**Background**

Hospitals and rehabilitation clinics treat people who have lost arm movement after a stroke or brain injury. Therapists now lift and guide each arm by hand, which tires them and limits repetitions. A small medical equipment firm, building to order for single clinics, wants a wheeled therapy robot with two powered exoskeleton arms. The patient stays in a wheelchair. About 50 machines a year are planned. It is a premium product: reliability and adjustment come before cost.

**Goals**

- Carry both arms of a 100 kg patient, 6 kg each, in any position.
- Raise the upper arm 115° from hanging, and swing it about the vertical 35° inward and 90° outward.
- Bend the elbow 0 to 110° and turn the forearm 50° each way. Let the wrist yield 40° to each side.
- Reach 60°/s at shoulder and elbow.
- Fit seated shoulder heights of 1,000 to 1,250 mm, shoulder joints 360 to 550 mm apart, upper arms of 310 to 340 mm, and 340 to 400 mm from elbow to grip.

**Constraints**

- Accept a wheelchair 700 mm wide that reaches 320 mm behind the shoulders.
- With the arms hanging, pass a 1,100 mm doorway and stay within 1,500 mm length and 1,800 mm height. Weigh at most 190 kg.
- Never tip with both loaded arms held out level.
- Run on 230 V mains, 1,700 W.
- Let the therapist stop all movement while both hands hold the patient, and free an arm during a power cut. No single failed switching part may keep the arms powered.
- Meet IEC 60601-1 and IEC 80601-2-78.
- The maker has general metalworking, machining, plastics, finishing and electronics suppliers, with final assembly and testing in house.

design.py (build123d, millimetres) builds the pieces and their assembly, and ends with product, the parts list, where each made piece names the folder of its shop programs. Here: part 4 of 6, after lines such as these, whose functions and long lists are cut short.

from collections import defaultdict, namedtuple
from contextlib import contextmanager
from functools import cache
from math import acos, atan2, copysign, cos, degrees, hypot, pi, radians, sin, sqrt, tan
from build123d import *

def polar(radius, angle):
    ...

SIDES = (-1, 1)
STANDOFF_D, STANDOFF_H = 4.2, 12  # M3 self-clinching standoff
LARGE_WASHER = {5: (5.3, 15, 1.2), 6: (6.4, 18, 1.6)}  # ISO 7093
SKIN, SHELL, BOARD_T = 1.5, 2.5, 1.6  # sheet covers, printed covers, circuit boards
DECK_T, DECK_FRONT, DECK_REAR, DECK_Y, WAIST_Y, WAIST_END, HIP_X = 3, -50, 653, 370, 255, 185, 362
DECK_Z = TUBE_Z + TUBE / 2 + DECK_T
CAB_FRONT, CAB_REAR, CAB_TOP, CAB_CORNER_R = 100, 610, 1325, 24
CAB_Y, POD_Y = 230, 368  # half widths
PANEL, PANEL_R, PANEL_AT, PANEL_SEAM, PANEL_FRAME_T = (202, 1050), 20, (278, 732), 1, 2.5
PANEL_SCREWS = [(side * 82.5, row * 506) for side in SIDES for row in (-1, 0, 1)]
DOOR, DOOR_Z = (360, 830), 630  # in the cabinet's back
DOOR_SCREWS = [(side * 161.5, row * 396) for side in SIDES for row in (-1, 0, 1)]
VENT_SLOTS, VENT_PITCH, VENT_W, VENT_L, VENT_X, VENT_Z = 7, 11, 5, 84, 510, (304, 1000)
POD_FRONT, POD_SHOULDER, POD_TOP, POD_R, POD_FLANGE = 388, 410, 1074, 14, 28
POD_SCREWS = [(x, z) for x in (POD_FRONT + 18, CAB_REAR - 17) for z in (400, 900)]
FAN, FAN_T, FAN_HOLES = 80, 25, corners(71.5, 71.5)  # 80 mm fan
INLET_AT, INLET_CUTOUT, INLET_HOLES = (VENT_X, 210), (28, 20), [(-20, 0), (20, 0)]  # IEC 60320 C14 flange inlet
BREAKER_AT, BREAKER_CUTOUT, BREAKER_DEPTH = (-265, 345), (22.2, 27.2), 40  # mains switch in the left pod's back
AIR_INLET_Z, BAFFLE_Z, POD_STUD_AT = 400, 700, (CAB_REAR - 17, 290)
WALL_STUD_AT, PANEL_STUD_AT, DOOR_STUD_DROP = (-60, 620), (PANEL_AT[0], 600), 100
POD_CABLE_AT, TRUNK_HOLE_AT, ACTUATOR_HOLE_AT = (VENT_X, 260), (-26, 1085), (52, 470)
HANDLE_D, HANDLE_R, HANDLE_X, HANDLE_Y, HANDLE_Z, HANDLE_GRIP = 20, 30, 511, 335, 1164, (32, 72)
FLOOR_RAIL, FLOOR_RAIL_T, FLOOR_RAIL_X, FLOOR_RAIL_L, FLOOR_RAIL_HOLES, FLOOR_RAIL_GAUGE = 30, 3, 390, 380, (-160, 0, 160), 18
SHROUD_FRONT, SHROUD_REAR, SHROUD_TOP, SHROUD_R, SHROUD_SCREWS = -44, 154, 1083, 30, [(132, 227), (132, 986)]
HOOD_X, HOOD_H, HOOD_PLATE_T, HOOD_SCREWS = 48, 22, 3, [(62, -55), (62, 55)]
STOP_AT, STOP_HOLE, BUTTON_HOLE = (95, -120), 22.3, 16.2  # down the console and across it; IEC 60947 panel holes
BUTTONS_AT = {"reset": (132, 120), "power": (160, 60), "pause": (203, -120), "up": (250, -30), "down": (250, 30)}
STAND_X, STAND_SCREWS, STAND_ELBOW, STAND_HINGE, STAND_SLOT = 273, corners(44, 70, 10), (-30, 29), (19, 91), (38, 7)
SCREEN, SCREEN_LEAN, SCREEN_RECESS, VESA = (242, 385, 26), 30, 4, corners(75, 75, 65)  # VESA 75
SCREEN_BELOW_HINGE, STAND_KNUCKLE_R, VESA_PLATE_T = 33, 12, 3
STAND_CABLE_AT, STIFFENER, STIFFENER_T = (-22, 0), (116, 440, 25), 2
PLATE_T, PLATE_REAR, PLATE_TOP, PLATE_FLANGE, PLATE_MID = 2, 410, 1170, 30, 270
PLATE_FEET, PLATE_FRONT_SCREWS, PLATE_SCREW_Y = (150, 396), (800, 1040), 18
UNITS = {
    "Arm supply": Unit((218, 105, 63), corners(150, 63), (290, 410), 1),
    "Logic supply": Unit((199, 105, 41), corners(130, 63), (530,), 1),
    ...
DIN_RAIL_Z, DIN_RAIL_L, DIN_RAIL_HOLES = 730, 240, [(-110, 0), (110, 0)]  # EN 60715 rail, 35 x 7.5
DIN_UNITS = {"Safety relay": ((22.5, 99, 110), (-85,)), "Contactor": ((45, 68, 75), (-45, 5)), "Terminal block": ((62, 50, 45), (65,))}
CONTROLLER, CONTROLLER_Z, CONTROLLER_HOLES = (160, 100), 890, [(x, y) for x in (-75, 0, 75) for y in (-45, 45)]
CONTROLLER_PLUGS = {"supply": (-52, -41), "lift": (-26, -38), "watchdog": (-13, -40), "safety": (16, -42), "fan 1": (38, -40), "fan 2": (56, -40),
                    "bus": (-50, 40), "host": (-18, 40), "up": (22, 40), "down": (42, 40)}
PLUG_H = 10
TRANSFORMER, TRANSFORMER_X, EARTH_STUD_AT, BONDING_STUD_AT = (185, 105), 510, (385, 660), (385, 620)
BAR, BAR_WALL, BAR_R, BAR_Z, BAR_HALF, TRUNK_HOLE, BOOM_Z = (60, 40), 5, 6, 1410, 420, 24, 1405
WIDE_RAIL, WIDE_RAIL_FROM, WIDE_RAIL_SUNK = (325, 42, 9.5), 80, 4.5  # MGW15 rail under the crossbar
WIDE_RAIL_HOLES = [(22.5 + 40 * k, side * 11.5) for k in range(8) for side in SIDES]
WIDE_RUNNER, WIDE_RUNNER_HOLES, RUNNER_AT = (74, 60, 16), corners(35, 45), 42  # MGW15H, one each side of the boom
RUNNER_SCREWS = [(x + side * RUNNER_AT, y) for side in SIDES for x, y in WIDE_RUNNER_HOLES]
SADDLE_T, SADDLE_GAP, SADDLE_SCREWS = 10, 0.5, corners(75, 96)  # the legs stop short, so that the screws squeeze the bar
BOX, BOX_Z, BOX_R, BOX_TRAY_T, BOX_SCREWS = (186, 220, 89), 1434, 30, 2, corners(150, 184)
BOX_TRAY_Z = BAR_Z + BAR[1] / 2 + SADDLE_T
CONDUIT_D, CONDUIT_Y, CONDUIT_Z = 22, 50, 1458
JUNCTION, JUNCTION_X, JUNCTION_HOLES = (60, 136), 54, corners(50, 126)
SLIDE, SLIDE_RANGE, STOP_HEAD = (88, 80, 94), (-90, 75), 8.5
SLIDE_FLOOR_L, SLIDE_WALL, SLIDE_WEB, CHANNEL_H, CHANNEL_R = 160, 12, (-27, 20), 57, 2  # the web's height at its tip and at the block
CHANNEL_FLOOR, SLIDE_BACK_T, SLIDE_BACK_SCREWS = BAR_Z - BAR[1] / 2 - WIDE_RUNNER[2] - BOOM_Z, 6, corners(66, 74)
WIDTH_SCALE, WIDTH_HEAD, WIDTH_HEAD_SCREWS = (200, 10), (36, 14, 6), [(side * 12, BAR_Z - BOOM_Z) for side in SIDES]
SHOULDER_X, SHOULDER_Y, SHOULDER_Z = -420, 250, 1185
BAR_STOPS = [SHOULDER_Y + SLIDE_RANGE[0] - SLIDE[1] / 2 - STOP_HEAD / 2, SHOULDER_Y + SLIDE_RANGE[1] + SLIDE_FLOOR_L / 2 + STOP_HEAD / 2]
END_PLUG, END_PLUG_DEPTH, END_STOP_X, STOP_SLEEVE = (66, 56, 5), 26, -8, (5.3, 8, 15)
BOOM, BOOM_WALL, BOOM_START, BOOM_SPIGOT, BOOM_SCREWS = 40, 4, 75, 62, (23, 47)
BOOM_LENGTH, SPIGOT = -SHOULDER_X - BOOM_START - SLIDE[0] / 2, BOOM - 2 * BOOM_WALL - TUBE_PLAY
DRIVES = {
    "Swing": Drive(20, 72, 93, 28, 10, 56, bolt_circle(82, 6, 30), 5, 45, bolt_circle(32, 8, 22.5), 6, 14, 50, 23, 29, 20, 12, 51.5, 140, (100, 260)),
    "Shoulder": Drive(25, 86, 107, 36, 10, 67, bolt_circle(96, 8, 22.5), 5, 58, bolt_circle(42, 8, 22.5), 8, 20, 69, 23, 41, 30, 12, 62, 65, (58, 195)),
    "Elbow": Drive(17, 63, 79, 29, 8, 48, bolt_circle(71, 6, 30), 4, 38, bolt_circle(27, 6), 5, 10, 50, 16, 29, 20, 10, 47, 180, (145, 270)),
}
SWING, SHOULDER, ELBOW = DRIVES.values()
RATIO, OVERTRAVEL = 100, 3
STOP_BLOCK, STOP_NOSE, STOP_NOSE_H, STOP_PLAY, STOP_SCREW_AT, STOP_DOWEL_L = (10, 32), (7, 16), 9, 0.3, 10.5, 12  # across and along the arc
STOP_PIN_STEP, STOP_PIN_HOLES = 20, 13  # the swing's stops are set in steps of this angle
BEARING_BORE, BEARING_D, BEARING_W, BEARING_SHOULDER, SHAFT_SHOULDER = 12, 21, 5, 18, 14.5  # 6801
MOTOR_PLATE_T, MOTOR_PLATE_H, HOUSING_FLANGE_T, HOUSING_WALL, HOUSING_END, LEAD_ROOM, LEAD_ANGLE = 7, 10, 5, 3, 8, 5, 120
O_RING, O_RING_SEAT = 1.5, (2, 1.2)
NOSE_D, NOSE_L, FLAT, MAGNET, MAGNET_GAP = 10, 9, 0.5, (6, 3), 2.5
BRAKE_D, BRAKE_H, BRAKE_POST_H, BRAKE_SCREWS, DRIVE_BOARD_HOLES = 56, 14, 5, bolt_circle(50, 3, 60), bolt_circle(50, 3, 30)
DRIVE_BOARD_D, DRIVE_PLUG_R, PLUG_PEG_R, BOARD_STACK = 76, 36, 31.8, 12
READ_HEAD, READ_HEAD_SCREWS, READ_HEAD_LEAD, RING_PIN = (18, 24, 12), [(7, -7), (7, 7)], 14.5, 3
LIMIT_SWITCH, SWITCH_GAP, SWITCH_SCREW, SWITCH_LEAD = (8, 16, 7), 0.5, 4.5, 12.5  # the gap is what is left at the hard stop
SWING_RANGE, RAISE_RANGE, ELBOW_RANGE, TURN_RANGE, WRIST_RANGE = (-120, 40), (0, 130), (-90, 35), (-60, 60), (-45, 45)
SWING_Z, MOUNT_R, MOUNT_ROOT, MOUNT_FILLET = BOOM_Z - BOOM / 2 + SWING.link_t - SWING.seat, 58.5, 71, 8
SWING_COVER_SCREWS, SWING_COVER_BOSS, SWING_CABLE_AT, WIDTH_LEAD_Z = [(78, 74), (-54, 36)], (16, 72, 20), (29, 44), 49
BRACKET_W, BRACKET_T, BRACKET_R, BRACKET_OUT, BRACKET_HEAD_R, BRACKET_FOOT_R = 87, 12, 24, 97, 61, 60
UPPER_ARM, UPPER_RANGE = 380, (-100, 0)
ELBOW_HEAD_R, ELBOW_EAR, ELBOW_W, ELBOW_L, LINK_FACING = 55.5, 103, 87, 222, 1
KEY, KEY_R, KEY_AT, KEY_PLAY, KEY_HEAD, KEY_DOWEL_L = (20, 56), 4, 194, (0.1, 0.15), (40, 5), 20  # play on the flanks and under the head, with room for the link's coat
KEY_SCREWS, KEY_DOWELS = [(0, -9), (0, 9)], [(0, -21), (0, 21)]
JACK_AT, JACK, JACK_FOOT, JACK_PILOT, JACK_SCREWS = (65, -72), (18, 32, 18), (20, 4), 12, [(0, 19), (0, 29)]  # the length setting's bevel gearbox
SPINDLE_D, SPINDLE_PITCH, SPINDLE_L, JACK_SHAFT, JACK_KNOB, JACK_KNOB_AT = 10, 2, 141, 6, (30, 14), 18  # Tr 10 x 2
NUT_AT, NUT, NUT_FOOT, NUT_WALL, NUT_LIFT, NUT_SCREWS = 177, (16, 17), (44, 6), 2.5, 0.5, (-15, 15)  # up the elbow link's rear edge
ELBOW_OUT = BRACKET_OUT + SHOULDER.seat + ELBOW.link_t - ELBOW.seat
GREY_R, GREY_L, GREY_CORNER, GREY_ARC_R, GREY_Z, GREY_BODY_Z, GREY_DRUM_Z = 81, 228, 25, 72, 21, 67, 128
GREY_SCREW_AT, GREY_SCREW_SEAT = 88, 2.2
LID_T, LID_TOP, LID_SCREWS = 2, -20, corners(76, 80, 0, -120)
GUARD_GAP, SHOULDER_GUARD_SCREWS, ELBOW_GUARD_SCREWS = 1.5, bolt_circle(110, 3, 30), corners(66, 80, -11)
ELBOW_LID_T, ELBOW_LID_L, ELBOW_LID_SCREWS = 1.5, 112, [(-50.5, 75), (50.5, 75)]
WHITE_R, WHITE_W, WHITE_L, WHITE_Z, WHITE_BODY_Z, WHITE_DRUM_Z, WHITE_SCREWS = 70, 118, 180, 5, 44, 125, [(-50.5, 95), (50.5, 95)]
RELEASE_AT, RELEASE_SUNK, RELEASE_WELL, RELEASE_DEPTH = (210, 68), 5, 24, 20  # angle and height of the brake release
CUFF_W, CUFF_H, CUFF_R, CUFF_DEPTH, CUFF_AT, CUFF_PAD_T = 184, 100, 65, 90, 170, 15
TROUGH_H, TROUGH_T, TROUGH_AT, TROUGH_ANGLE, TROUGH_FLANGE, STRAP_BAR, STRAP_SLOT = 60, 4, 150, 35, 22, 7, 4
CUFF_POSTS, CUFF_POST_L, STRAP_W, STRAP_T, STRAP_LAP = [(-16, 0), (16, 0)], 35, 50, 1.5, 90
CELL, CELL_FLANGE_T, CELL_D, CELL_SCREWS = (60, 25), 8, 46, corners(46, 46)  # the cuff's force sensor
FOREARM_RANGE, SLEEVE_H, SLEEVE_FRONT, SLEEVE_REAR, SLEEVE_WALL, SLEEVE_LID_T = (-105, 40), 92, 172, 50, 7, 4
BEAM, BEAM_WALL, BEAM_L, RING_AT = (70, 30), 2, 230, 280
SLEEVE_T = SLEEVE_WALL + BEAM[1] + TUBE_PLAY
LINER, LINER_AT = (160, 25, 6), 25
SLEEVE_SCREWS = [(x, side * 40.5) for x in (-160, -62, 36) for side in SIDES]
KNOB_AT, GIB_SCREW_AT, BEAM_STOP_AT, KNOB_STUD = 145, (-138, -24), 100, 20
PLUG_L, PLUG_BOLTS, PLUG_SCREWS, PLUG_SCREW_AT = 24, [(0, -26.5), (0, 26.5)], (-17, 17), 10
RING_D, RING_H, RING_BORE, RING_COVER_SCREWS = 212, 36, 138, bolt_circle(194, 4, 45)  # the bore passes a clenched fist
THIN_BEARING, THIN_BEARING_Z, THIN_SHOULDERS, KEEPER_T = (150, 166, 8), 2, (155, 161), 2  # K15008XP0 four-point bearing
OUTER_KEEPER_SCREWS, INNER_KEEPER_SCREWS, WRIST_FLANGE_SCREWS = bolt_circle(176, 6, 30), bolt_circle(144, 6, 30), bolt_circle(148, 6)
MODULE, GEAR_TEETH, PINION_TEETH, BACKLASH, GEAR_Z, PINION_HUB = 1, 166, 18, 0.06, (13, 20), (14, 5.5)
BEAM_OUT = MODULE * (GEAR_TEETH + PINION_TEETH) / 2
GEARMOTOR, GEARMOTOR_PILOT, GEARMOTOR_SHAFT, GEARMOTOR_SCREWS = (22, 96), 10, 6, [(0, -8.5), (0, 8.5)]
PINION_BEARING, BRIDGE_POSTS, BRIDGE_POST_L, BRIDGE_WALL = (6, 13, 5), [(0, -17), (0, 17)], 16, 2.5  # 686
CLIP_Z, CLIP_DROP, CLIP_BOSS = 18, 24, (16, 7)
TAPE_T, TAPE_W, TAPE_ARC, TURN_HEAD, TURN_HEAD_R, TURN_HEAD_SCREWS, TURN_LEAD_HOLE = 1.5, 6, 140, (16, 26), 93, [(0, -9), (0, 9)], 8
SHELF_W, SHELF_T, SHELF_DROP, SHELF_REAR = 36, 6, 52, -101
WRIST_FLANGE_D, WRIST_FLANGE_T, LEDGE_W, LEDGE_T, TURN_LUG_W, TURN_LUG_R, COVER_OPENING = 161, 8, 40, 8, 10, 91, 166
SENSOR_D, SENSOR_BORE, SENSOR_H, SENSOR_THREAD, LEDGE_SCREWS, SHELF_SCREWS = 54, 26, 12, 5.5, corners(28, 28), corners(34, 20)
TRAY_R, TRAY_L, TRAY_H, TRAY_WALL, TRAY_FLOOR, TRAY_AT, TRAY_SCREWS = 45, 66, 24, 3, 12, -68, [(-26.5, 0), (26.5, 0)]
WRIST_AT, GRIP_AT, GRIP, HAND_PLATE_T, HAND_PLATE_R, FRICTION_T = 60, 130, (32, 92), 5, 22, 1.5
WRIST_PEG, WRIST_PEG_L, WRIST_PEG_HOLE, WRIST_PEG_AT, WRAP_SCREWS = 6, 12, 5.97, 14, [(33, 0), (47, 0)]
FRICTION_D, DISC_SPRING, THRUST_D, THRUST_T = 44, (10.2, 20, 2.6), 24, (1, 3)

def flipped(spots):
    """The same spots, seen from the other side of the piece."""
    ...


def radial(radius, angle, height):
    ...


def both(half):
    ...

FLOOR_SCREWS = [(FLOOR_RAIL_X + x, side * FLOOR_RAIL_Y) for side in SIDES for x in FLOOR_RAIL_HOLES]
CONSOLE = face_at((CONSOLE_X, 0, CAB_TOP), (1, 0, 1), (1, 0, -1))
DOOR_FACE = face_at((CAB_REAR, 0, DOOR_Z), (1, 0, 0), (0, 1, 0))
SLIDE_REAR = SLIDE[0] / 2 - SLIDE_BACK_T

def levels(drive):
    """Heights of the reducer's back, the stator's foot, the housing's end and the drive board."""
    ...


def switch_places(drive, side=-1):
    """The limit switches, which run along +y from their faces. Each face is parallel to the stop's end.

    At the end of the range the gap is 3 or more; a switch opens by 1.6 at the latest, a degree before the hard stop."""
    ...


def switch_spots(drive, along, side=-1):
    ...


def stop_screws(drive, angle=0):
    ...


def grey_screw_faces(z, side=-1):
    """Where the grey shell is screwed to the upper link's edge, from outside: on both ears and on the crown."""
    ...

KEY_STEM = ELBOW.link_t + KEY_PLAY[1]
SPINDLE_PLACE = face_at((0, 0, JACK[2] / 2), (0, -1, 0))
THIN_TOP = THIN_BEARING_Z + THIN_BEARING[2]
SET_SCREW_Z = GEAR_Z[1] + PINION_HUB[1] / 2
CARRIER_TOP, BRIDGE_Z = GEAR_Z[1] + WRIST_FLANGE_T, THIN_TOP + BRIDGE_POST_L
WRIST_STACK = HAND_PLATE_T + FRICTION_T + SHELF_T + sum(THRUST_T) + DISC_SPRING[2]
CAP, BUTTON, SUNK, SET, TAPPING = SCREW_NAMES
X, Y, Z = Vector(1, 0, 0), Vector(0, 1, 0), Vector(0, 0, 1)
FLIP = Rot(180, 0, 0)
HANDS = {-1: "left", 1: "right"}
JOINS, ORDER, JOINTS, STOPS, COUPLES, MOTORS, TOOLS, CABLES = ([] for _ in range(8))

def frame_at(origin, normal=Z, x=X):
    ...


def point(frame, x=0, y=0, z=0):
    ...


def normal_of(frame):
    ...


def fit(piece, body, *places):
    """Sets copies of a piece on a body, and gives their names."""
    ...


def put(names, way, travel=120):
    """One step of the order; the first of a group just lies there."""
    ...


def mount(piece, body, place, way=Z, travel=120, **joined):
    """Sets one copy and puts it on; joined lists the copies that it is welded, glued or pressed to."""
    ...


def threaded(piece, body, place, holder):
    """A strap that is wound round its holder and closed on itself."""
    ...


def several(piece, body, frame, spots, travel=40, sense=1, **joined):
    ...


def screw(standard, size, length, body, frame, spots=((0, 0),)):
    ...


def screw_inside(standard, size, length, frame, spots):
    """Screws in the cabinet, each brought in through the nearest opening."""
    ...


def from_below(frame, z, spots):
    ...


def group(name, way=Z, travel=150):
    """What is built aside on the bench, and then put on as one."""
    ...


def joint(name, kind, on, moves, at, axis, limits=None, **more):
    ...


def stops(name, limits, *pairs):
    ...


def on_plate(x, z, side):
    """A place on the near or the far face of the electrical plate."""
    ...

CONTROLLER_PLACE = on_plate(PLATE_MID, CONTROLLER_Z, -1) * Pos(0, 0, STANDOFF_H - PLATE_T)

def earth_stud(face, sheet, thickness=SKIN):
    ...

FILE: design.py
def build_electrics():
    with group("electrical plate", Z):
        plate = mount("Electrical plate", "frame", Pos())
        several("Standoff M3x12", "frame", on_plate(PLATE_MID, CONTROLLER_Z, -1) * Pos(0, 0, -PLATE_T), CONTROLLER_HOLES, sense=-1, press=plate)
        several("Clinch nut M5", "frame", on_plate(PLATE_MID, DIN_RAIL_Z, 1), DIN_RAIL_HOLES, press=plate)
        for spot in (EARTH_STUD_AT, BONDING_STUD_AT):
            earth_stud(on_plate(*spot, -1), plate, PLATE_T)
        for name, unit in UNITS.items():
            for z in unit.z:
                mount(name, "frame", on_plate(PLATE_MID, z, unit.side), unit.side * Y)
                screw(BUTTON, 4, 6, "frame", on_plate(PLATE_MID, z, -unit.side), unit.holes)
        rail = mount("DIN rail", "frame", on_plate(PLATE_MID, DIN_RAIL_Z, -1), -Y)
        screw(BUTTON, 5, 6, "frame", on_plate(PLATE_MID, DIN_RAIL_Z, -1) * Pos(0, 0, 1), DIN_RAIL_HOLES)
        for name, (_, places) in DIN_UNITS.items():
            for x in places:
                mount(name, "frame", on_plate(PLATE_MID + x, DIN_RAIL_Z, -1), -Y, 40, snap=[rail])
        mount("Controller board", "frame", CONTROLLER_PLACE, -Y)
        screw(CAP, 3, 6, "frame", CONTROLLER_PLACE * Pos(0, 0, BOARD_T), CONTROLLER_HOLES)
    screw(CAP, 6, 10, "frame", Pos(0, 0, DECK_Z + PLATE_T), [(x, PLATE_SCREW_Y) for x in PLATE_FEET])
    mount("Transformer", "frame", Pos(TRANSFORMER_X, 0, DECK_Z))
    screw(CAP, 8, 120, "frame", Pos(TRANSFORMER_X, 0, DECK_Z + TRANSFORMER[1]))
    mount("Lock nut M8", "frame", Pos(TRANSFORMER_X, 0, DECK_Z - DECK_T) * FLIP, -Z, 30)


def on_side(side, y):
    """A face of the cabinet's side that looks out (or in, for a negative y), and what turns places (x, z) into its spots."""
    looks = side if y > 0 else -side
    return frame_at((0, side * abs(y), 0), looks * Y), lambda places: [(x, -looks * z) for x, z in places]


STAND_HEAD = Pos(STAND_X + STAND_HINGE[0], 0, CAB_TOP + STAND_HINGE[1]) * frame_at((0, 0, 0), (cos(radians(SCREEN_LEAN)), 0, sin(radians(SCREEN_LEAN))), (-sin(radians(SCREEN_LEAN)), 0, cos(radians(SCREEN_LEAN))))

def build_cabinet():
    door = Location(DOOR_FACE)
    behind_door = door * Pos(0, 0, -SKIN) * FLIP
    with group("cabinet", Z, PLATE_TOP + 100):
        wall = mount("Cabinet wall", "frame", Pos())
        for side in SIDES:
            inside, spots = on_side(side, SKIN - CAB_Y)
            opening = inside * Pos(*spots([PANEL_AT])[0])
            frame = mount("Panel frame", "frame", opening, -side * Y, weld=[wall])
            several("Clinch nut M5", "frame", opening * Pos(0, 0, PANEL_FRAME_T), PANEL_SCREWS, press=frame)
            mount("Floor rail", "frame", Pos(FLOOR_RAIL_X, side * (CAB_Y - SKIN), DECK_Z) * Rot(0, 0, 90 + 90 * side), -side * Y, weld=[wall])
            several("Clinch nut M5", "frame", inside, spots(SHROUD_SCREWS), press=wall)
        several("Clinch nut M5", "frame", frame_at((CAB_FRONT, PLATE_SCREW_Y, 0), -X, Z), [(z, 0) for z in PLATE_FRONT_SCREWS], press=wall)
        earth_stud(frame_at((CAB_FRONT + SKIN, *WALL_STUD_AT), X, Y), wall)
        with group("cabinet back", X + Z, 400):
            back = mount("Cabinet back", "frame", Pos(), weld=[wall])
            mount("Roof stiffener", "frame", Pos(STAND_X, 0, CAB_TOP - SKIN), -Z, weld=[back])
            frame = mount("Door frame", "frame", behind_door, -X, weld=[back])
            several("Clinch nut M5", "frame", behind_door * Pos(0, 0, PANEL_FRAME_T), DOOR_SCREWS, press=frame)
        mount("Wall grommet", "frame", frame_at((STAND_X + STAND_CABLE_AT[0], STAND_CABLE_AT[1], CAB_TOP), -Z), -Z, 20, snap=[back])
        for y, z in (TRUNK_HOLE_AT, ACTUATOR_HOLE_AT):
            mount("Wall grommet", "frame", frame_at((CAB_FRONT, y, z), X, Y), X, 20, snap=[wall])
        for side in SIDES:
            (inside, spots), (outside, outer_spots) = on_side(side, SKIN - CAB_Y), on_side(side, CAB_Y)
            if side < 0:
                mount("Wall grommet", "frame", inside * Pos(*spots([POD_CABLE_AT])[0], -SKIN), Y, 20, snap=[wall])
            several("Clinch nut M4", "frame", outside * Pos(*outer_spots([(VENT_X, VENT_Z[1])])[0]), FAN_HOLES, press=wall)
            fan = inside * Pos(*spots([(VENT_X, VENT_Z[1])])[0])
            mount("Fan", "frame", fan, -side * Y, 60)
            screw(CAP, 4, 30, "frame", fan * Pos(0, 0, FAN_T), FAN_HOLES)
            with group(f"{HANDS[side]} pod", side * Y):
                shell = mount(f"{HANDS[side].title()} pod", "frame", Pos())
                mount("Pod baffle", "frame", Pos(0, 0, BAFFLE_Z) * Rot(90 + 90 * side, 0, 0), Z, POD_TOP - BAFFLE_Z, weld=[shell])
                flange, flange_spots = on_side(side, CAB_Y + SKIN)
                several("Clinch nut M5", "frame", flange, flange_spots(POD_SCREWS), 10, press=shell)
                mount("Pod lid", "frame", Pos(0, 0, POD_TOP - SKIN / 2) * Rot(90 + 90 * side, 0, 0), weld=[shell])
                foot = Pos(HANDLE_X, side * HANDLE_Y, POD_TOP)
                handle = mount("Handle", "frame", foot * Rot(0, 0, 90 + 90 * side))
                screw(BUTTON, 6, 12, "frame", foot * Pos(0, 0, -SKIN) * FLIP)
                mount("Handle grip", "frame", frame_at((HANDLE_X, side * CAB_Y, HANDLE_Z), side * Y), -side * Y, press=[handle])
                if side < 0:
                    earth_stud(flange * Pos(*flange_spots([POD_STUD_AT])[0]), shell)
                    inlet = frame_at((INLET_AT[0], -POD_Y, INLET_AT[1]), -Y)
                    mount("Mains inlet", "frame", inlet, -Y)
                    screw(BUTTON, 3, 8, "frame", inlet * Pos(0, 0, 3), INLET_HOLES)
                    several("Nut M3", "frame", *from_below(inlet, -SKIN, INLET_HOLES), 70)
                    mount("Mains breaker", "frame", frame_at((CAB_REAR, *BREAKER_AT), X, Y), X, 60, snap=[shell])
            screw_inside(BUTTON, 5, 6, inside, spots(POD_SCREWS))
            screw_inside(BUTTON, 6, 12, inside, spots([(HANDLE_X, HANDLE_Z)]))
        console = Location(CONSOLE)
        for piece, nut, places in (("Stop button", "Panel nut M22", [STOP_AT]), ("Push button", "Panel nut M16", BUTTONS_AT.values())):
            several(piece, "frame", console, places, 60)
            several(nut, "frame", *from_below(console, -SKIN, places), 50)
        stand = fit("Stand", "frame", Pos(STAND_X, 0, CAB_TOP)) + fit("Stand head", "screen", STAND_HEAD)
        put(stand, Z)
        screw(BUTTON, 5, 12, "frame", *from_below(Pos(STAND_X, 0, CAB_TOP), -SKIN - STIFFENER_T, STAND_SCREWS))
        mount("Screen", "screen", STAND_HEAD * Pos(0, 0, STAND_KNUCKLE_R + VESA_PLATE_T), normal_of(STAND_HEAD))
        screw(BUTTON, 4, 8, "screen", *from_below(STAND_HEAD, STAND_KNUCKLE_R, VESA))
    joint("screen tilt", "hinge", "frame", "screen", STAND_HEAD.position, Y, (-20, 20), holds_by=stand)
    screw_inside(CAP, 6, 12, Pos(0, 0, DECK_Z + FLOOR_RAIL_T), FLOOR_SCREWS)
    screw_inside(BUTTON, 5, 6, frame_at((CAB_FRONT + SKIN + PLATE_T, PLATE_SCREW_Y, 0), X, Z), [(z, 0) for z in PLATE_FRONT_SCREWS])
    with group("shroud", -X, 260):
        shroud = mount("Shroud", "frame", Pos())
        lid = mount("Shroud lid", "frame", Pos(0, 0, SHROUD_TOP - SKIN), weld=[shroud])
        several("Clinch nut M3", "frame", *from_below(Pos(), SHROUD_TOP - SKIN, HOOD_SCREWS), press=lid)
    mount("Cable hood", "frame", Pos(0, 0, SHROUD_TOP), Z, 60)
    screw(BUTTON, 3, 6, "frame", Pos(0, 0, SHROUD_TOP + HOOD_PLATE_T), HOOD_SCREWS)
    for side in SIDES:
        outside, spots = on_side(side, CAB_Y + SKIN)
        screw(BUTTON, 5, 6, "frame", outside, spots(SHROUD_SCREWS))
        with group(f"{HANDS[side]} service panel", side * Y, 30):
            panel = mount("Service panel", "frame", frame_at((PANEL_AT[0], side * (CAB_Y - SKIN / 2) + SKIN / 2, PANEL_AT[1]), -Y))
            stud_place = frame_at((PANEL_STUD_AT[0], side * (CAB_Y - SKIN), PANEL_STUD_AT[1]), -side * Y)
            mount("Weld stud M6x16", "frame", stud_place, -side * Y, 20, weld=[panel])
            mount("Nut M6", "frame", stud_place, -side * Y, 20)
        screw(BUTTON, 5, 8, "frame", frame_at((PANEL_AT[0], side * CAB_Y, PANEL_AT[1]), side * Y), PANEL_SCREWS)
    with group("rear door", X, 30):
        panel = mount("Rear door", "frame", door * Pos(0, 0, -SKIN))
        stud_place = Pos(0, 0, -DOOR_STUD_DROP) * behind_door
        mount("Weld stud M6x16", "frame", stud_place, -X, 20, weld=[panel])
        mount("Nut M6", "frame", stud_place, -X, 20)
    screw(BUTTON, 5, 8, "frame", door, DOOR_SCREWS)


JUNCTION_PLACE = Pos(JUNCTION_X, 0, BOX_TRAY_Z + STANDOFF_H)


def under_bar(side, y):
    return frame_at((0, side * y, BAR_Z - BAR[1] / 2), -Z, side * Y)


def build_head():
    with group("crossbar"):
        bar = mount("Crossbar", "lift", frame_at((0, -BAR_HALF, BAR_Z), Z, Y))
        for side in SIDES:
            rail = under_bar(side, WIDE_RAIL_FROM)
            mount("Wide rail", "lift", rail, -Z)
            screw(CAP, 4, 10, "lift", rail * Pos(0, 0, WIDE_RAIL[2] - WIDE_RAIL_SUNK), WIDE_RAIL_HOLES)
            mount("Width scale", "lift", frame_at((BAR[0] / 2, side * (SHOULDER_Y + sum(SLIDE_RANGE) / 2), BAR_Z), X, Y), X, glue=[bar])
    mount("Head block", "lift", Pos(0, 0, BAR_Z + BAR[1] / 2))
    with group("junction tray"):
        tray = mount("Box tray", "lift", Pos(0, 0, BOX_TRAY_Z))
        several("Standoff M3x12", "lift", Pos(JUNCTION_X, 0, BOX_TRAY_Z), JUNCTION_HOLES, sense=-1, press=tray)
        mount("Safety edge", "lift", Pos(0, 0, BOX_Z), -Z, glue=[tray])
    screw(CAP, 8, 60, "lift", Pos(0, 0, BOX_TRAY_Z + BOX_TRAY_T), SADDLE_SCREWS)
    mount("Trunk bush", "lift", Pos(0, 0, BOX_TRAY_Z + BOX_TRAY_T), glue=[tray])
    mount("Junction board", "lift", JUNCTION_PLACE)
    screw(CAP, 3, 6, "lift", JUNCTION_PLACE * Pos(0, 0, BOARD_T), JUNCTION_HOLES)
    box = mount("Junction box", "lift", Pos(0, 0, BOX_Z))
    several("Conduit grommet", "lift", frame_at((SHELL - BOX[0] / 2, 0, CONDUIT_Z), -X, Y), [(side * CONDUIT_Y, 0) for side in SIDES], snap=box)
    screw(TAPPING, 2.9, 13, "lift", *from_below(Pos(), BOX_TRAY_Z, BOX_SCREWS))


def drive_frame(drive, side):
    """A drive's output face. In every frame +x points to the rear; the right arm's angles run the other way round."""
    y = side * SHOULDER_Y
    if drive is SWING:
        return Pos(SHOULDER_X, y, SWING_Z)
    out, z = (BRACKET_OUT, SHOULDER_Z) if drive is SHOULDER else (ELBOW_OUT, SHOULDER_Z - UPPER_ARM)
    return frame_at((SHOULDER_X, y + side * out, z), side * Y)


def as_left(spots, side):
    return spots if side < 0 else flipped(spots)


def link_place(drive, side):
    """The flat links are turned over for the right arm."""
    return drive_frame(drive, side) * (Pos(0, 0, drive.seat - drive.link_t) if side < 0 else Pos(0, 0, drive.seat) * FLIP)


def build_drive(kind, side, link, output, name, ratio, rated, peak):
    """Builds a drive on its link, from the reducer outward."""
    drive, rotor = DRIVES[kind], f"{name} rotor"
    frame, (back, stator_z, end, board) = drive_frame(drive, side), levels(drive)
    axis, at, under = normal_of(frame), lambda z: frame * Pos(0, 0, z), drive.seat - drive.link_t
    head = at(under) * Pos(drive.body / 2 + 1, 0)
    mount("Read head", link, head, -axis)
    screw(CAP, 3, 16, link, *from_below(head, 3.5 - READ_HEAD[2], READ_HEAD_SCREWS))
    put(fit("Limit switch", link, *(at(under) * place for place in switch_places(drive, side))), -axis)
    screw(CAP, 3, 12, link, *from_below(frame, under - LIMIT_SWITCH[2], switch_spots(drive, SWITCH_SCREW, side)))
    reducer = fit(f"{kind} reducer case", link, frame) + fit(f"{kind} reducer output", output, frame)
    put(reducer, axis)
    mount(f"{kind} O-ring", link, at(back + O_RING_SEAT[1] / 2), axis)
    with group(f"{name} rotor", axis):  # the wave generator is screwed tight on the bench, and the motor plate's face then sets its depth
        shaft = mount(f"{kind} rotor shaft", rotor, frame)
        magnets = mount(f"{kind} rotor", rotor, at(stator_z + 3), -axis, glue=[shaft])
        outer_rings = []
        for z, way in ((back + MOTOR_PLATE_H - BEARING_W, -axis), (end - HOUSING_END, axis)):
            inner, outer = fit("Bearing inner ring", rotor, at(z)) + fit("Bearing outer ring", link, at(z))
            put([inner, outer], way)
            JOINS.append([inner, shaft, "press"])
            outer_rings.append(outer)
        mount("Encoder magnet", rotor, at(board - MAGNET_GAP - MAGNET[1]), axis, glue=[shaft])
        mount(f"{kind} motor plate", link, at(back), -axis, glue=outer_rings[:1])  # medium-strength retaining compound, which a puller breaks
        generator = mount(f"{kind} wave generator", rotor, frame, -axis)
        washer = at(back - NOSE_L - LARGE_WASHER[5][2])
        mount("Large washer M5", rotor, washer, -axis)
        screw(BUTTON, 5, 12, rotor, washer * FLIP)
    mount("Wave spring", link, at(end - HOUSING_END + BEARING_W), axis)
    with group(f"{name} housing", axis):
        housing = mount(f"{kind} motor housing", link, at(back + MOTOR_PLATE_T))
        stator = mount(f"{kind} stator", link, at(stator_z), -axis, glue=[housing])
    screw(CAP, drive.bolt_m, 30, link, at(back + MOTOR_PLATE_T + HOUSING_FLANGE_T), drive.bolts)
    brake = fit("Brake", link, at(end)) + fit("Brake disc", rotor, at(end))
    put(brake, axis)
    JOINS.append([brake[1], shaft, "glue"])  # only the hub is bonded, and the disc floats on its splines
    screw(CAP, 3, 20, link, at(end + BRAKE_H), BRAKE_SCREWS)
    mount("Drive board", link, at(board), axis)
    if drive is ELBOW:  # the board of the forearm turn rides on that of the elbow
        several("Board spacer", link, at(board + BOARD_T), DRIVE_BOARD_HOLES)
        board += BOARD_T + BOARD_STACK
        mount("Drive board", link, at(board), axis)
    screw(CAP, 3, 6, link, at(board + BOARD_T), DRIVE_BOARD_HOLES)
    joint(rotor, "hinge", link, rotor, point(frame, z=stator_z), side * Z if drive is SWING else Y)
    COUPLES.append({"follows": rotor, "drive": name, "ratio": ratio, "between": [generator, reducer[1]], "unit": True})
    MOTORS.append({"joint": name, "by": [stator, magnets], "rated": rated, "peak": peak, "speed": 60, "brake": True})


def build_output(kind, side, body, part, thickness, standard, length):
    """Pins and bonds a drive's encoder ring to the part that it turns, and dowels and screws on the stop block."""
    drive = DRIVES[kind]
    frame = drive_frame(drive, side)
    axis, stop = normal_of(frame), frame * Rot(0, 0, -side * drive.stop_at)
    mount(f"{kind} encoder ring", body, frame, axis, glue=[part])
    with group(f"{body} {kind.lower()} stop", axis, 20):
        stop_block = mount(f"{kind} stop block", body, stop)
        mount("Stop dowel", body, stop * Pos(drive.stop_r, 0, -STOP_DOWEL_L / 2), -axis, 20, press=[stop_block])
    screw(standard, 5, length, body, *from_below(stop, -thickness, stop_screws(drive)))


def build_boom(side):
    hand, out = HANDS[side], side * Y
    boom, frame = f"{hand} boom", drive_frame(SWING, side)
    on_bar, runner = Pos(0, 0, BAR_Z + BAR[1] / 2), under_bar(side, SHOULDER_Y)
    inner_stop, = screw(CAP, 5, 6, "lift", on_bar, [(0, side * BAR_STOPS[0])])
    with group(boom, out, BAR_HALF - SHOULDER_Y + SLIDE_FLOOR_L):
        mount("Swing mount", boom, frame * Pos(0, 0, SWING.seat - SWING.link_t))
        build_drive("Swing", side, boom, f"{hand} bracket", f"{hand} swing", -RATIO, 30, 70)
        start = Pos(SHOULDER_X + BOOM_START, side * SHOULDER_Y, BOOM_Z)
        mount("Boom", boom, start, X)
        slide = mount("Slide block", boom, Pos(0, side * SHOULDER_Y, BOOM_Z), X)
        screw(BUTTON, 8, 16, boom, start * Pos(0, 0, BOOM / 2), [(at, 0) for x in BOOM_SCREWS for at in (x, BOOM_LENGTH - x)])
        put(fit("Wide runner", boom, *(runner * Pos(way * RUNNER_AT, 0) for way in SIDES)), X)
        screw(SUNK, 4, 20, boom, runner * Pos(0, 0, WIDE_RUNNER[2] + SLIDE[2] / 2 + CHANNEL_FLOOR), RUNNER_SCREWS)
        back = frame_at((SLIDE_REAR, side * SHOULDER_Y, BOOM_Z), X, Y)
        with group(f"{hand} slide back", X):
            mount("Slide back", boom, back)
            mount("Width read head", boom, back, -X)
            screw(SUNK, 3, 10, boom, back * Pos(0, 0, SLIDE_BACK_T), WIDTH_HEAD_SCREWS)
        screw(BUTTON, 5, 16, boom, back * Pos(0, 0, SLIDE_BACK_T), SLIDE_BACK_SCREWS)
        mount("Swing cover near", boom, frame, -Y)
        mount("Swing cover far", boom, frame, Y)
        screw(TAPPING, 2.9, 13, boom, frame * Location(Plane.XZ.offset(4)), SWING_COVER_SCREWS)
    lever = mount("Clamp lever", boom, on_bar * Pos(0, side * SHOULDER_Y), Z, 40)
    mount("End plug", "lift", frame_at((0, side * BAR_HALF, BAR_Z), out, -side * X), out)
    sleeve = Pos(END_STOP_X, side * BAR_STOPS[1], BAR_Z - BAR[1] / 2 - STOP_SLEEVE[2])
    mount("Stop sleeve", "lift", sleeve, -Z, 20)
    outer_stop, = screw(CAP, 5, 30, "lift", sleeve * FLIP)
    joint(f"{hand} width", "slide", "lift", boom, runner.position, out, SLIDE_RANGE, holds_by=[lever, "Crossbar-1"])
    stops(f"{hand} width", SLIDE_RANGE, [slide, inner_stop], [slide, outer_stop])


def jack_place(side):
    """+z is outward and +y up."""
    return frame_at(point(drive_frame(SHOULDER, side), JACK_AT[0], -side * JACK_AT[1], SHOULDER.seat), side * Y, -side * X)


def build_length_setting(side):
    """The elbow link slides on a key and hangs on a lead screw. That locks itself at its 4 degrees of lead, so the length changes only while the knob is turned."""
    hand, out, shoulder, elbow = HANDS[side], side * Y, drive_frame(SHOULDER, side), drive_frame(ELBOW, side)
    upper, lower, spindle, knob, length = (f"{hand} {name}" for name in ("upper arm", "elbow link", "spindle", "length knob", "upper length"))
    jack, upright = jack_place(side), Rot(0, 0, 90 + 90 * side)
    with group(lower, out):
        link = mount("Elbow link", lower, link_place(ELBOW, side))
        build_drive("Elbow", side, lower, f"{hand} forearm", f"{hand} elbow", -RATIO, 20, 54)
        mount("Elbow lid", lower, elbow * upright, -out)
        screw(TAPPING, 2.9, 19, lower, elbow * upright * Pos(0, 0, ELBOW.seat), ELBOW_LID_SCREWS)
        edge = elbow * Pos(ELBOW_W / 2, -side * NUT_AT, ELBOW.seat - ELBOW.link_t)
        nut = mount("Length nut", lower, edge, X)
        screw(BUTTON, 4, 16, lower, edge * Location(Plane.YZ.offset(NUT_FOOT[1])), [(y, ELBOW.link_t / 2) for y in NUT_SCREWS])
        case, lead_screw, shaft = fit("Jack case", upper, jack) + fit("Jack spindle", spindle, jack * Location(SPINDLE_PLACE)) + fit("Jack shaft", knob, jack * upright)
        put([case, lead_screw, shaft], Z, 40)
    screw(CAP, 4, 12, upper, jack * Pos(0, 0, JACK_FOOT[1]), JACK_SCREWS)
    seat = shoulder * Pos(0, side * KEY_AT, SHOULDER.seat)
    key = mount("Link key", upper, seat, out)
    screw(BUTTON, 6, 25, upper, seat * Pos(0, 0, KEY_STEM + KEY_HEAD[1]), KEY_SCREWS)
    inner_face = SHOULDER.seat - SHOULDER.link_t
    several("Lid spacer", upper, shoulder * Pos(0, 0, GREY_Z), as_left(LID_SCREWS, side), inner_face, -1)
    mount("Shoulder lid", upper, shoulder * (Pos(0, 0, GREY_Z - LID_T) if side < 0 else Pos(0, 0, GREY_Z) * FLIP), -out)
    screw(BUTTON, 3, 12, upper, *from_below(shoulder, GREY_Z - LID_T, as_left(LID_SCREWS, side)))
    hub = jack * upright * Pos(0, 0, -JACK_KNOB_AT) * FLIP
    mount("Length knob", knob, hub, -out, 20)
    screw(SET, 3, 4, knob, hub * Location(radial(JACK_SHAFT / 2 - FLAT + 4, 0, 3)))
    turns = [360 * travel / SPINDLE_PITCH for travel in UPPER_RANGE]
    joint(knob, "hinge", upper, knob, jack.position, out, turns, holds_by=[shaft, case])
    joint(spindle, "hinge", upper, spindle, point(jack, z=JACK[2] / 2), Z)
    joint(length, "slide", upper, lower, seat.position, -Z, UPPER_RANGE)
    COUPLES.append({"follows": spindle, "drive": knob, "ratio": 1, "between": [lead_screw, shaft], "unit": True})
    COUPLES.append({"follows": length, "drive": spindle, "ratio": SPINDLE_PITCH / 360, "between": [nut, lead_screw]})
    stops(length, UPPER_RANGE, [key, link])


def cuff_sensor_place(side):
    return drive_frame(SHOULDER, side) * Pos(0, side * TROUGH_AT, SHOULDER.seat - SHOULDER.link_t) * FLIP


def build_cuff(side):
    """All that the upper arm bears on passes through the sensor."""
    upper, out, sensor = f"{HANDS[side]} upper arm", side * Y, cuff_sensor_place(side)
    several("Cuff spacer", upper, sensor * Pos(0, 0, CELL[1]), CUFF_POSTS)
    place = Pos(point(sensor, z=CELL[1] + CUFF_POST_L)) * Rot(0, 0, 90 - 90 * side)
    cuff = mount("Cuff", upper, place, -out, 40)
    screw(BUTTON, 6, 12, upper, sensor * Pos(0, 0, CELL[1] + CUFF_POST_L + TROUGH_T), CUFF_POSTS)
    mount("Cuff pad", upper, place, -out, glue=[cuff])
    threaded("Cuff strap", upper, place, cuff)
    TOOLS.append({"on": cuff, "at": (SHOULDER_X, side * SHOULDER_Y, SHOULDER_Z - CUFF_AT), "payload_kg": 3.4})


def build_upper_arm(side):
    hand, out = HANDS[side], side * Y
    bracket, upper = f"{hand} bracket", f"{hand} upper arm"
    swing, shoulder, upright = drive_frame(SWING, side), drive_frame(SHOULDER, side), Rot(0, 0, 90 + 90 * side)
    with group(bracket, -Z):
        part = mount("Drop bracket", bracket, swing * Rot(0, 0, 90 - 90 * side))
        mount("Swing encoder ring", bracket, swing, glue=[part])
        build_output("Shoulder", side, bracket, part, BRACKET_T, BUTTON, 20)
        mount("Shoulder guard", bracket, shoulder * upright, out)
        screw(BUTTON, 3, 8, bracket, shoulder * upright * Pos(0, 0, SHELL), SHOULDER_GUARD_SCREWS)
    screw(BUTTON, SWING.out_m, 20, bracket, *from_below(swing, -BRACKET_T, SWING.out_bolts))
    pins = [polar(SWING.stop_r, way * STOP_PIN_STEP / 2 - side * SWING.stop_at) for way in SIDES]  # in the holes that leave the whole range
    several("Swing stop pin", bracket, swing * Pos(0, 0, -BRACKET_T), pins, sense=-1)
    with group(upper, out):
        upper_link = mount("Upper link", upper, link_place(SHOULDER, side))
        several("Key dowel", upper, shoulder * Pos(0, side * KEY_AT, SHOULDER.seat - KEY_DOWEL_L / 2), KEY_DOWELS, press=upper_link)
        mount("Cuff sensor", upper, cuff_sensor_place(side), -out, 40)
        screw(CAP, 5, 16, upper, cuff_sensor_place(side) * Pos(0, 0, CELL_FLANGE_T), CELL_SCREWS)
        build_drive("Shoulder", side, upper, bracket, f"{hand} raise", RATIO, 55, 80)
        build_length_setting(side)
    screw(BUTTON, SHOULDER.out_m, 20, bracket, *from_below(shoulder, -BRACKET_T, SHOULDER.out_bolts))
    build_cuff(side)
    joint(f"{hand} swing", "hinge", f"{hand} boom", bracket, swing.position, side * Z, SWING_RANGE)
    joint(f"{hand} raise", "hinge", bracket, upper, shoulder.position, Y, RAISE_RANGE)


def build_shells(side):
    """They go on last, and come off outward on the machine: all their screws are driven from outside."""
    hand, out, shoulder, elbow = HANDS[side], side * Y, drive_frame(SHOULDER, side), drive_frame(ELBOW, side)
    upper, lower = f"{hand} upper arm", f"{hand} elbow link"
    with group(f"{hand} elbow shell", out, 160):
        mount(f"{hand.title()} elbow shell", lower, elbow)
        seat = elbow * Location(radial(WHITE_R - RELEASE_SUNK, -side * RELEASE_AT[0], RELEASE_AT[1]))
        mount("Release button", lower, seat, normal_of(seat), 30)
        mount("Panel nut M16", lower, seat * Pos(0, 0, -SHELL) * FLIP, -normal_of(seat), 25)
    screw(CAP, 4, 12, lower, elbow * Pos(0, 0, ELBOW.seat + 4), as_left(WHITE_SCREWS, side))
    mount(f"{hand.title()} shoulder shell", upper, shoulder, out, 160)
    for face in grey_screw_faces(SHOULDER.seat - SHOULDER.link_t / 2, side):
        screw(BUTTON, 3, 8, upper, shoulder * Location(face.offset(GREY_SCREW_SEAT)))


def ring_frame(side, x=None):
    """The back of the ring; +z is forward and +x outward."""
    return frame_at((SHOULDER_X - RING_AT, side * SHOULDER_Y, SHOULDER_Z - UPPER_ARM), -X, x or side * Y)


def shelf_frame(side):
    return frame_at(ring_frame(side).position - SHELF_DROP * Z, Z, -X)

def build_ring(side):
    hand, ring = HANDS[side], ring_frame(side)
    beam, turning, pinion = f"{hand} beam", f"{hand} ring", f"{hand} pinion"
    beside = ring * Pos(BEAM_OUT, 0)
    meshed = beside * Rot(0, 0, 180 / PINION_TEETH)
    with group(turning, -X):
        carrier = mount("Ring carrier", beam, ring)
        motor = fit("Gearmotor", beam, beside) + fit("Gearmotor shaft", pinion, meshed)
        put(motor, X)
        screw(CAP, 2.5, 14, beam, beside * Pos(0, 0, THIN_TOP), GEARMOTOR_SCREWS)
        put(fit("Thin bearing inner ring", turning, ring * Pos(0, 0, THIN_BEARING_Z)) + fit("Thin bearing outer ring", beam, ring * Pos(0, 0, THIN_BEARING_Z)), -X)
        mount("Outer keeper", beam, ring * Pos(0, 0, THIN_TOP), -X)
        screw(BUTTON, 3, 8, beam, ring * Pos(0, 0, THIN_TOP + KEEPER_T), OUTER_KEEPER_SCREWS)
        wheel = mount("Ring gear", turning, ring, -X)
        mount("Inner keeper", turning, ring, X)
        screw(BUTTON, 3, 8, turning, *from_below(ring, 0, INNER_KEEPER_SCREWS))
        small = mount("Pinion", pinion, meshed, -X)
        screw(SET, 3, 4, pinion, meshed * Location(radial(GEARMOTOR_SHAFT / 2 - FLAT + 4, 0, SET_SCREW_Z)))
        several("Bridge spacer", beam, beside * Pos(0, 0, THIN_TOP), BRIDGE_POSTS)
        with group(f"{hand} pinion bridge", -X, 20):
            bridge = mount("Pinion bridge", beam, beside * Pos(0, 0, BRIDGE_Z))
            inner, outer = fit("Pinion bearing inner ring", pinion, beside * Pos(0, 0, BRIDGE_Z)) + fit("Pinion bearing outer ring", beam, beside * Pos(0, 0, BRIDGE_Z))
            put([inner, outer], -X, 20)
        JOINS.extend([[outer, bridge, "glue"], [inner, motor[1], "glue"]])
        screw(BUTTON, 4, 10, beam, beside * Pos(0, 0, BRIDGE_Z + PINION_BEARING[2]), BRIDGE_POSTS)
    screw(CAP, 5, 20, beam, beside * Pos(0, 0, THIN_TOP), PLUG_BOLTS)
    upright = ring_frame(side, -Y)
    with group(f"{hand} wrist carrier", -X):
        flange = mount("Wrist carrier", turning, upright)
        mount("Turn scale", turning, ring, -side * Y, glue=[flange])
    screw(SUNK, 4, 14, turning, upright * Pos(0, 0, CARRIER_TOP), WRIST_FLANGE_SCREWS)
    head = ring * Pos(-TURN_HEAD_R, 0, THIN_TOP)
    mount("Turn read head", beam, head, -X)
    screw(BUTTON, 3, 16, beam, *from_below(head, -THIN_TOP, TURN_HEAD_SCREWS))
    mount("Lead bush", beam, head * Pos(0, 0, -THIN_TOP), X, 20, press=[carrier])
    mount("Ring cover", beam, ring, -X)
    screw(TAPPING, 2.9, 19, beam, *from_below(ring, 0, RING_COVER_SCREWS))
    clip = frame_at(point(ring, RING_D / 2 + CLIP_BOSS[1], 0, CLIP_Z), side * Y, -side * X)
    mount("Cable clip", beam, clip, side * Y)
    screw(TAPPING, 2.9, 9.5, beam, clip * Pos(0, 0, 1.2))
    joint(f"{hand} turn", "hinge", beam, turning, ring.position, side * X, TURN_RANGE)
    joint(pinion, "hinge", beam, pinion, beside.position, side * X)
    COUPLES.append({"follows": pinion, "drive": f"{hand} turn", "ratio": -GEAR_TEETH / PINION_TEETH, "between": [small, wheel]})
    MOTORS.append({"joint": f"{hand} turn", "by": motor, "rated": 5, "peak": 10, "speed": 90, "brake": False})


def build_hand(side):
    """Tray, glove and grip all stand on the shelf, and the shelf on the force sensor alone."""
    hand, frame = HANDS[side], shelf_frame(side)
    turning, palm = f"{hand} ring", f"{hand} hand"
    pivot, tray_place = frame * Pos(WRIST_AT, 0), frame * Pos(TRAY_AT, 0)
    plate_place, below = pivot * Pos(0, 0, FRICTION_T), lambda depth: pivot * Pos(0, 0, -SHELF_T - depth)
    with group(f"{hand} shelf", -X, 200):
        shelf = mount("Shelf", turning, frame)
        peg = mount("Wrist peg", turning, below(0) * Pos(-WRIST_PEG_AT, 0), Z, 20, press=[shelf])
        mount("Force sensor", turning, below(SENSOR_H), -Z, 20)
        screw(SUNK, 4, 10, turning, pivot, SHELF_SCREWS)
        washer = mount("Friction washer", turning, pivot, Z, 20)
        with group(palm, Z, 20):
            plate = mount("Hand plate", palm, plate_place)
            on_plate_top = plate_place * Pos(0, 0, HAND_PLATE_T)
            mount("Wrist pin", palm, on_plate_top, Z, 30, press=[plate])
            grip = mount("Sensing grip", palm, on_plate_top * Pos(GRIP_AT - WRIST_AT, 0))
            screw(SUNK, 5, 16, palm, *from_below(plate_place, 0, [(GRIP_AT - WRIST_AT, 0)]))
            mount("Hand wrap", palm, on_plate_top, X)
            mount("Wrap plate", palm, on_plate_top * Pos(0, 0, SHELL), X)
            screw(BUTTON, 3, 10, palm, *from_below(plate_place, 0, WRAP_SCREWS))
        put(fit("Thrust washer", turning, below(THRUST_T[0])) + fit("Thrust bearing", palm, below(sum(THRUST_T))), -Z, 20)
        springs = on_plate_top * Pos(0, 0, -WRIST_STACK)
        mount("Disc springs", palm, springs, -Z, 20)
        mount("Large washer M6", palm, springs * FLIP, -Z, 20)
        screw(BUTTON, 6, 12, palm, springs * Pos(0, 0, -LARGE_WASHER[6][2]) * FLIP)  # with a nylon patch, so that it stays where it is set
    screw(CAP, 4, 12, turning, below(SENSOR_H + LEDGE_T) * FLIP, LEDGE_SCREWS)
    tray = mount("Forearm tray", turning, tray_place, Z, 80)
    screw(BUTTON, 4, 8, turning, tray_place * Pos(0, 0, SHELL), TRAY_SCREWS)
    threaded("Forearm strap", turning, tray_place, tray)
    joint(f"{hand} wrist", "hinge", turning, palm, pivot.position, side * Z, WRIST_RANGE, holds_by=[washer, plate])
    stops(f"{hand} wrist", WRIST_RANGE, [plate, peg])
    TOOLS.append({"on": tray, "at": point(tray_place, z=SHELF_DROP), "payload_kg": 2.0})
    TOOLS.append({"on": grip, "at": point(frame, GRIP_AT, 0, SHELF_DROP), "payload_kg": 0.6})


def build_forearm(side):
    hand, out, elbow = HANDS[side], side * Y, drive_frame(ELBOW, side)
    forearm, beam = f"{hand} forearm", f"{hand} beam"
    with group(forearm, -out, 60):
        build_output("Elbow", side, forearm, mount("Forearm sleeve", forearm, elbow), SLEEVE_WALL, SUNK, 16)
        mount("Elbow guard", forearm, elbow, out)
        screw(BUTTON, 3, 8, forearm, elbow * Pos(0, 0, SHELL), ELBOW_GUARD_SCREWS)
    screw(SUNK, ELBOW.out_m, 16, forearm, *from_below(elbow, -SLEEVE_WALL, ELBOW.out_bolts))
    mount("Sleeve lid", forearm, elbow * Pos(0, 0, -SLEEVE_T - SLEEVE_LID_T), -out, 40)
    screw(BUTTON, 4, 10, forearm, *from_below(elbow, -SLEEVE_T - SLEEVE_LID_T, SLEEVE_SCREWS))
    with group(beam, -X, SLEEVE_FRONT):
        tube = mount("Forearm beam", beam, elbow * Pos(-RING_AT, 0, BEAM_OUT - ELBOW_OUT) * FLIP)
        mount("Beam liner", beam, Pos(point(ring_frame(side), BEAM_OUT, 0, -LINER_AT) + (BEAM_WALL + (LINER[2] - BEAM[0]) / 2) * Z), X, BEAM_L, glue=[tube])
        mount("Beam plug", beam, ring_frame(side) * Pos(BEAM_OUT, 0), -X)
        screw(BUTTON, 4, 10, beam, *from_below(elbow, -SLEEVE_WALL - BEAM[1], [(PLUG_SCREW_AT - RING_AT, y) for y in PLUG_SCREWS]))
        build_ring(side)
        build_hand(side)
    stop, = screw(BUTTON, 4, 6, forearm, *from_below(elbow, -SLEEVE_T - SLEEVE_LID_T, [(-BEAM_STOP_AT, 0)]))
    screw(SET, 5, 6, forearm, elbow * Pos(*GIB_SCREW_AT, 6 - SLEEVE_WALL + 0.1))  # set to take the beam's side play
    middle = point(elbow, -KNOB_AT, 0, BEAM_OUT - ELBOW_OUT)
    knob = mount("Forearm knob", forearm, Pos(middle - (BEAM[0] / 2 + KNOB_STUD) * Z) * FLIP, -Z, 30)
    joint(f"{hand} elbow", "hinge", f"{hand} elbow link", forearm, elbow.position, Y, ELBOW_RANGE)
    joint(f"{hand} forearm length", "slide", forearm, beam, middle, -X, FOREARM_RANGE, holds_by=[knob, tube])
    stops(f"{hand} forearm length", FOREARM_RANGE, [stop, tube])


# ---------------------------------------------------------------- cables

BEND = 3.5  # bend radius, in cable diameters
MAINS_D, TRUNK_D, POWER_D, BUS_D, MOTOR_D, SIGNAL_D, SENSOR_LEAD_D, WIRE_D, LEAD_D, FAN_WIRE_D = 8, 10, 6, 5, 4.5, 4, 3.5, 3, 2.5, 1.6
BLACK_CABLE, GREY_CABLE, EARTH_WIRE = "black rubber", "grey plastic", "#a4b820 plastic"

# The left arm's conduit and hand leads, as they hang.
CONDUIT_RUN = {
    "lift": [(-74, -CONDUIT_Y, CONDUIT_Z), (-103, -52, CONDUIT_Z), (-120, -92, 1455)],
    "boom": [(-98, -148, 1450), (-60, -205, 1446), (-66, -266, 1440), (-122, -292, 1405), (-218, -290, 1413), (-278, -292, 1398), (-324, -300, 1354)],
    "bracket": [(-344, -314, 1304), (-315, -332, 1246), (-266, -340, 1227), (-211, -351, 1251)],
    "upper arm": [(-184, -385, 1294), (-209, -427, 1298), (-266, -437, 1260), (-310, -434, 1214), (-320, -432, 1172), (-295, -431, 1131), (-237, -431, 1090)],
    "elbow link": [(-182, -431, 1047), (-163, -433, 985), (-182, -436, 908), (-230, -439, 873), (-312, -442, 869)],
}
HAND_RUN = {
    "elbow link": [(-327, -423, 800), (-331, -421, 768), (-362, -419, 738), (-410, -419, 709), (-438, -419, 661), (-444, -415, 613), (-439, -389, 591)],
    "forearm": [(-435, -363, 618), (-431, -359, 673), (-425, -359, 711), (-446, -359, 741), (-494, -359, 752), (-525, -365, 734), (-532, -373, 676)],
    "beam": [(-556, -375, 654), (-602, -373, 671), (-638, -373, 714), (-641, -371, 768), (-672, -368, 786)],
    "hand": [(-830, -330, 781), (-869, -312, 802), (-898, -292, 829), (-909, -268, 808), (-891, -252, 777)],
}
# The turn motor's leads hang in a loop that gives the elbow's range and the forearm's length
MOTOR_RUN = {
    "elbow link": HAND_RUN["elbow link"][:3] + [(-400, -406, 712)],
    "forearm": [(-412, -373, 706), (-385, -349, 722), (-345, -344, 755), (-338, -342, 790)],
}


def rounded_route(d, corners):
    """Places and headings along straight runs with rounded corners."""
    corners = [Vector(*corner) for corner in corners]
    ways = [(b - a).normalized() for a, b in zip(corners, corners[1:])]
    route = [(corners[0], ways[0])]
    for corner, before, after in zip(corners[1:], ways, ways[1:]):
        reach = BEND * d * tan(radians(before.get_angle(after)) / 2)
        route += [(corner - before * reach, before), (corner + after * reach, after)]
    route.append((corners[-1], ways[-1]))
    return [step for step, following in zip(route, route[1:] + [None]) if following is None or (following[0] - step[0]).length > 1]


def laid(body, d, *corners):
    return [(body, place, heading) for place, heading in rounded_route(d, corners)]


def laid_round(body, d, frame, lane, *corners):
    """A run round a drive at the radius lane; each corner is a radius, an angle and a height."""
    start = corners[0][1]
    unrolled = rounded_route(d, [(r, lane * radians((angle - start + 180) % 360 - 180), z) for r, angle, z in corners])
    run = []
    for (place, heading), (following, _) in zip(unrolled, unrolled[1:] + unrolled[-1:]):
        count = int(1.5 * abs(following.Y - place.Y) / lane) + 1
        for r, along, z in (place + (following - place) * k / count for k in range(count)):
            spot = frame * Rot(0, 0, start + degrees(along / lane)) * Pos(r, 0, z)
            run.append((body, spot.position, (point(spot, heading.X, heading.Y * r / lane, heading.Z) - spot.position).normalized()))
    return run


def cable(d, run, finish=BLACK_CABLE):
    """Where a run gives no heading, the cable flows freely through the place."""
    places = [place for _, place, _ in run]
    ways = [(b - a).normalized() for a, b in zip(places, places[1:])]
    free = [(before + after).normalized() for before, after in zip(ways[:1] + ways, ways + ways[-1:])]
    CABLES.append({"d": d, "finish": finish, "through": [[body, place, flow if heading is None else heading] for (body, place, heading), flow in zip(run, free)]})


def wire(d, *corners, finish=GREY_CABLE):
    cable(d, laid("frame", d, *corners), finish)


def terminal(name, copy, across):
    """On the end of a unit's terminal ledge."""
    unit = UNITS[name]
    return Vector(PLATE_MID + unit.size[0] / 2, PLATE_T * (unit.side > 0) + unit.side * unit.size[2] / 3, unit.z[copy] + across)


def din_terminal(name, copy, end, across=0, row=0):
    """On the top (1) or bottom (-1) of a unit on the rail; row counts toward the plate."""
    (_, height, depth), places = DIN_UNITS[name]
    return Vector(PLATE_MID + places[copy] + across, 12 * row - depth / 2, DIN_RAIL_Z + end * height / 2)


def controller_plug(name):
    return point(CONTROLLER_PLACE, *CONTROLLER_PLUGS[name], BOARD_T + PLUG_H)


def at_level(place, x=None, y=None, z=None):
    return Vector(*(old if new is None else new for old, new in zip(place, (x, y, z))))


def round_the_plate(d, start, end):
    """From a unit on the far face, round the plate's rear edge, to one on the rail."""
    turn_x, turn_y = PLATE_REAR + 20, min(end.Y, start.Y - 2.3 * BEND * d)
    wire(d, start, at_level(start, x=turn_x), at_level(start, turn_x, turn_y), at_level(end, z=start.Z), end)


def jumper(d, start, end, reach):
    """Between two units on the rail, in a bow above or below them."""
    wire(d, start, at_level(start, z=DIN_RAIL_Z + reach), at_level(end, z=DIN_RAIL_Z + reach), end)


def wire_supplies():
    inlet, hole = Vector(INLET_AT[0], 55 - POD_Y, INLET_AT[1]), Vector(POD_CABLE_AT[0], -CAB_Y, POD_CABLE_AT[1])
    middle, rim = DECK_Z + TRANSFORMER[1] / 2, TRANSFORMER[0] / 2
    line, load = (Vector(CAB_REAR - BREAKER_DEPTH, BREAKER_AT[0], BREAKER_AT[1] + across) for across in both(7))
    wire(MAINS_D, inlet, at_level(inlet, y=-280), at_level(line, x=inlet.X + 20, y=-275), line, finish=BLACK_CABLE)
    loop = (440, load.Y, load.Z), (440, -300, hole.Z), (hole.X - 4, -285, hole.Z), hole - 4 * X + 30 * Y
    wire(MAINS_D, load, *loop, (TRANSFORMER_X, -rim - 40, middle), (TRANSFORMER_X, -rim, middle), finish=BLACK_CABLE)
    stud = Vector(EARTH_STUD_AT[0], -8, EARTH_STUD_AT[1])
    inlet, hole = inlet + 7 * X, hole + 7 * X
    wire(WIRE_D, inlet, inlet + 16 * Y, hole - 20 * Y, hole + 30 * Y, (440, -8, 560), at_level(stud, x=440), stud + 3 * X, finish=EARTH_WIRE)
    for k, (name, copy) in enumerate((("Arm supply", 0), ("Arm supply", 1), ("Logic supply", 0))):
        mains, winding = terminal(name, copy, 25), Vector(TRANSFORMER_X - 50 + 12 * k, 22, DECK_Z + TRANSFORMER[1])
        wire(POWER_D, winding, at_level(winding, z=mains.Z), at_level(mains, x=410), mains, finish=BLACK_CABLE)
    round_the_plate(POWER_D, terminal("Logic supply", 0, -10), din_terminal("Terminal block", 0, -1, 0))
    round_the_plate(POWER_D, terminal("Braking resistor", 0, 10), din_terminal("Terminal block", 0, -1, 15))
    round_the_plate(SIGNAL_D, terminal("Release battery", 0, 10), din_terminal("Terminal block", 0, 1, 26, 1))


def wire_contactors():
    """Both arm supplies enter the first contactor. Plus and minus go on through the second to the terminals, so either alone cuts the drives."""
    for copy, across in enumerate(both(10)):
        round_the_plate(POWER_D, terminal("Arm supply", copy, -10), din_terminal("Contactor", 0, -1, across))
        round_the_plate(WIRE_D, terminal("Arm supply", copy, 5), din_terminal("Contactor", 1, -1, 12 + 6 * copy, -1))
        jumper(POWER_D, din_terminal("Contactor", 0, 1, across, copy), din_terminal("Contactor", 1, 1, across, copy), 60)
        jumper(POWER_D, din_terminal("Contactor", 1, -1, across / 2 - 10, copy), din_terminal("Terminal block", 0, -1, across / 2 - 20, copy), -60 - 10 * copy)
        jumper(SIGNAL_D, din_terminal("Safety relay", 0, 1, 6 - 6 * copy), din_terminal("Contactor", copy, 1, 0, -1), 84 + 6 * copy)
    jumper(SIGNAL_D, din_terminal("Terminal block", 0, -1, -5, 1), din_terminal("Safety relay", 0, -1, 6, 2), -90)  # the relay's 24 V and 0 V


def wire_bonding():
    """From the second stud on the plate to each cover that has mains behind it; the panels' wires hang slack, so that they can be set aside."""
    stud, hole = Vector(BONDING_STUD_AT[0], -8, BONDING_STUD_AT[1]), Vector(POD_CABLE_AT[0], -CAB_Y, POD_CABLE_AT[1] + 7)
    wall, pod_stud = Vector(CAB_FRONT + SKIN + 8, *WALL_STUD_AT), Vector(POD_STUD_AT[0] - 3, -CAB_Y - SKIN - 8, POD_STUD_AT[1])
    wire(WIRE_D, stud - 3 * X, stud - 25 * X, at_level(wall, x=300, y=-90), at_level(wall, y=-90), wall - 3 * Y, finish=EARTH_WIRE)
    wire(WIRE_D, stud + 3 * X, at_level(stud, x=425), at_level(hole, y=40 - CAB_Y, z=hole.Z + 30), hole + 15 * Y, at_level(hole, y=pod_stud.Y - 14), at_level(pod_stud, x=pod_stud.X - 25), pod_stud, finish=EARTH_WIRE)
    for side in SIDES:
        panel, start = Vector(PANEL_STUD_AT[0], side * (CAB_Y - SKIN - 8), PANEL_STUD_AT[1] - 3), stud - 3 * Z + 2 * side * Y
        round_plate = [(450, start.Y, 570), (450, side * 110, 570)]
        wire(WIRE_D, start, start - 20 * Z, *round_plate, at_level(panel, y=side * 150, z=400), panel - 100 * Z, panel, finish=EARTH_WIRE)
    door = Vector(CAB_REAR - SKIN - 8, 0, DOOR_Z - DOOR_STUD_DROP - 3)
    wire(WIRE_D, stud + 3 * Z, stud + 18 * Z, at_level(stud, x=500, z=stud.Z + 18), (540, 0, 340), door - 100 * Z, door, finish=EARTH_WIRE)
